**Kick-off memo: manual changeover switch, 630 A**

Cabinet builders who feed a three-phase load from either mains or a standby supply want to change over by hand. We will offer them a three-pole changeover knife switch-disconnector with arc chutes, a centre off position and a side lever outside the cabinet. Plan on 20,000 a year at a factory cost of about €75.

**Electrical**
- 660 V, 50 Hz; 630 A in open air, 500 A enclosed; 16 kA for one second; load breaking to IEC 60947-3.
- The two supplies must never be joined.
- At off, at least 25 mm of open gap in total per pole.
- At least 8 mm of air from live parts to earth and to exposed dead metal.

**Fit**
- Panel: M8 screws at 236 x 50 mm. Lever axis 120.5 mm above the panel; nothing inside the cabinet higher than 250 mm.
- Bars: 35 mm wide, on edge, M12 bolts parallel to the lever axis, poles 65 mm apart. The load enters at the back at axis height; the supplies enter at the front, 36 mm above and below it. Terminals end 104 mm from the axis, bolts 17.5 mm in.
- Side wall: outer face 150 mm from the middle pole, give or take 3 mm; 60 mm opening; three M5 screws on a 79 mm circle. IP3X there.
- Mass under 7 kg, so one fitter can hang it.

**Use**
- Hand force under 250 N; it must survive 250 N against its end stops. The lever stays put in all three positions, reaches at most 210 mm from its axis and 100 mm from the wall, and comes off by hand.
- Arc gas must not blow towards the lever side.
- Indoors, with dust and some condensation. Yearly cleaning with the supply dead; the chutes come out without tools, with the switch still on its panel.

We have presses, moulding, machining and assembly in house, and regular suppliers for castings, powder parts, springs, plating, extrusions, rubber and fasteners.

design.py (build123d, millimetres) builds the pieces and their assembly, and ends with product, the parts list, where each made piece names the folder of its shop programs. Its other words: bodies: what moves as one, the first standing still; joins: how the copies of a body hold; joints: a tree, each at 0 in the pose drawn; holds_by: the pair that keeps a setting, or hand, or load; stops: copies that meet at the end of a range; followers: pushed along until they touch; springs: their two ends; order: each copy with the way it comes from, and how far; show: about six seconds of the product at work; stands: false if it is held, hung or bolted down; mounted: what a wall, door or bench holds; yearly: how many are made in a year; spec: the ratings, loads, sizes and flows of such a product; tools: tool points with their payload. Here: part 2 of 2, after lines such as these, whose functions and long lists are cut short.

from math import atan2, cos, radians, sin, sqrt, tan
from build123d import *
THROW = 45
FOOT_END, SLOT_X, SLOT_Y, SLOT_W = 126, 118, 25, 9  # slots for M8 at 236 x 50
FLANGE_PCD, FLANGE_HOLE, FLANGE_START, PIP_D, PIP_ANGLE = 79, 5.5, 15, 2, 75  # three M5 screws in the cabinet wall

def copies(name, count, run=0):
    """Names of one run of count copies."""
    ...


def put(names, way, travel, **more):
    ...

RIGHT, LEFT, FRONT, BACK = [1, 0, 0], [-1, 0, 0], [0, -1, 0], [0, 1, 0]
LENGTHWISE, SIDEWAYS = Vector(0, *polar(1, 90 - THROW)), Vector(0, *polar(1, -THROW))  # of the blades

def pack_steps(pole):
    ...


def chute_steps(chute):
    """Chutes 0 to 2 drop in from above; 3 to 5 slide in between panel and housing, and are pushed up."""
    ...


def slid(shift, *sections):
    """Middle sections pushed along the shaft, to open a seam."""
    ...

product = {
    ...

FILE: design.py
    "order": [
        {"put": ["Shaft-1"]},
        pack_steps(2), put("@pack 3", LENGTHWISE, 100),
        put("Middle section-2", LEFT, 180),
        pack_steps(1), put("@pack 2", LENGTHWISE, 150, aside=slid(6, 2)),
        put("Middle section-1", LEFT, 120),
        pack_steps(0), put("@pack 1", LENGTHWISE, 150, aside=slid(6, 1, 2)),
        put(copies("Direction contact", 2, 2), FRONT, 50, aside=slid(-5.5, 1, 2)), put("Common contact-3", BACK, 50, aside=slid(-5.5, 1, 2)),
        put(copies("Direction contact", 2, 1), FRONT, 90, aside=slid(-5.5, 1)), put("Common contact-2", BACK, 90, aside=slid(-5.5, 1)),
        put(copies("Direction contact", 2, 0), FRONT, 90), put("Common contact-1", BACK, 90),
        put("Left section-1", LEFT, 60), put("Right section-1", RIGHT, 70),
        put("Detent cam-1", RIGHT, 40), put(copies("Detent follower", 2), RIGHT, 40), put(copies("Detent spring", 4), RIGHT, 40),
        put("End plate-1", RIGHT, 40), put("End plate-2", LEFT, 20),
        put(copies("Tie stud", 2), LEFT, 250),
        *[put(copies(name, 2, end), way, 30) for end, way in enumerate((RIGHT, LEFT)) for name in ("Stud washer", "Stud lock washer", "Stud nut")],
        *[put(name, RIGHT, 40) for name in ("Earth washer-1", "Earth washer-2", "Earth lock washer-1", "Earth bolt-1")], put("Earth nut-1", LEFT, 20),
        *[step for chute in range(6) for step in chute_steps(chute)],
        {"group": "handle", "steps": [{"put": ["Drive hub-1"]}, put("Sleeve-1", LEFT, 30), put("Cross pin-1", LENGTHWISE, 45),
                                      put("Wall flange-1", RIGHT, 30), put("Lever-1", RIGHT, 20), put("Wave washer-1", RIGHT, 20), put("Lever screw-1", RIGHT, 30)]},
        put("@handle", RIGHT, 30),
    ],
    "show": [{"move": {"lever": at}, "seconds": seconds} for at, seconds in ((THROW, 1), (THROW, 0.5), (2 * THROW, 1), (2 * THROW, 1), (THROW, 1), (THROW, 0.5), (0, 1))],
    "stands": False,
    "mounted": ["End plate-1", "End plate-2", "Wall flange-1"],  # the feet on the cabinet's panel; the flange, which carries the handle, on its side wall
    "spec": {
        "volts": 660, "amps": 630, "hz": 50, "ka": 16, "watts_lost": 150, "cooling": "AN", "ip": 0, "grams": 6320,  # the frame's ratings; the loss is an upper estimate
        "swap": {"pull": [0, 0, 1], "grip": "Chute cheek-1", "release": "latch", "live": False, "tools": False},  # a pull cams a chute's latches open
        "mates": [*[[name, "lug M12"] for name in copies("Direction contact", 6) + copies("Common contact", 3)],
                  *[[name, f"holes {2 * SLOT_Y}"] for name in copies("End plate", 2)], ["Wall flange-1", f"PCD {FLANGE_PCD}"]],  # the feet's holes are open slots
        "loads": [{"joint": "lever", "newtons": 250}],
    },
}
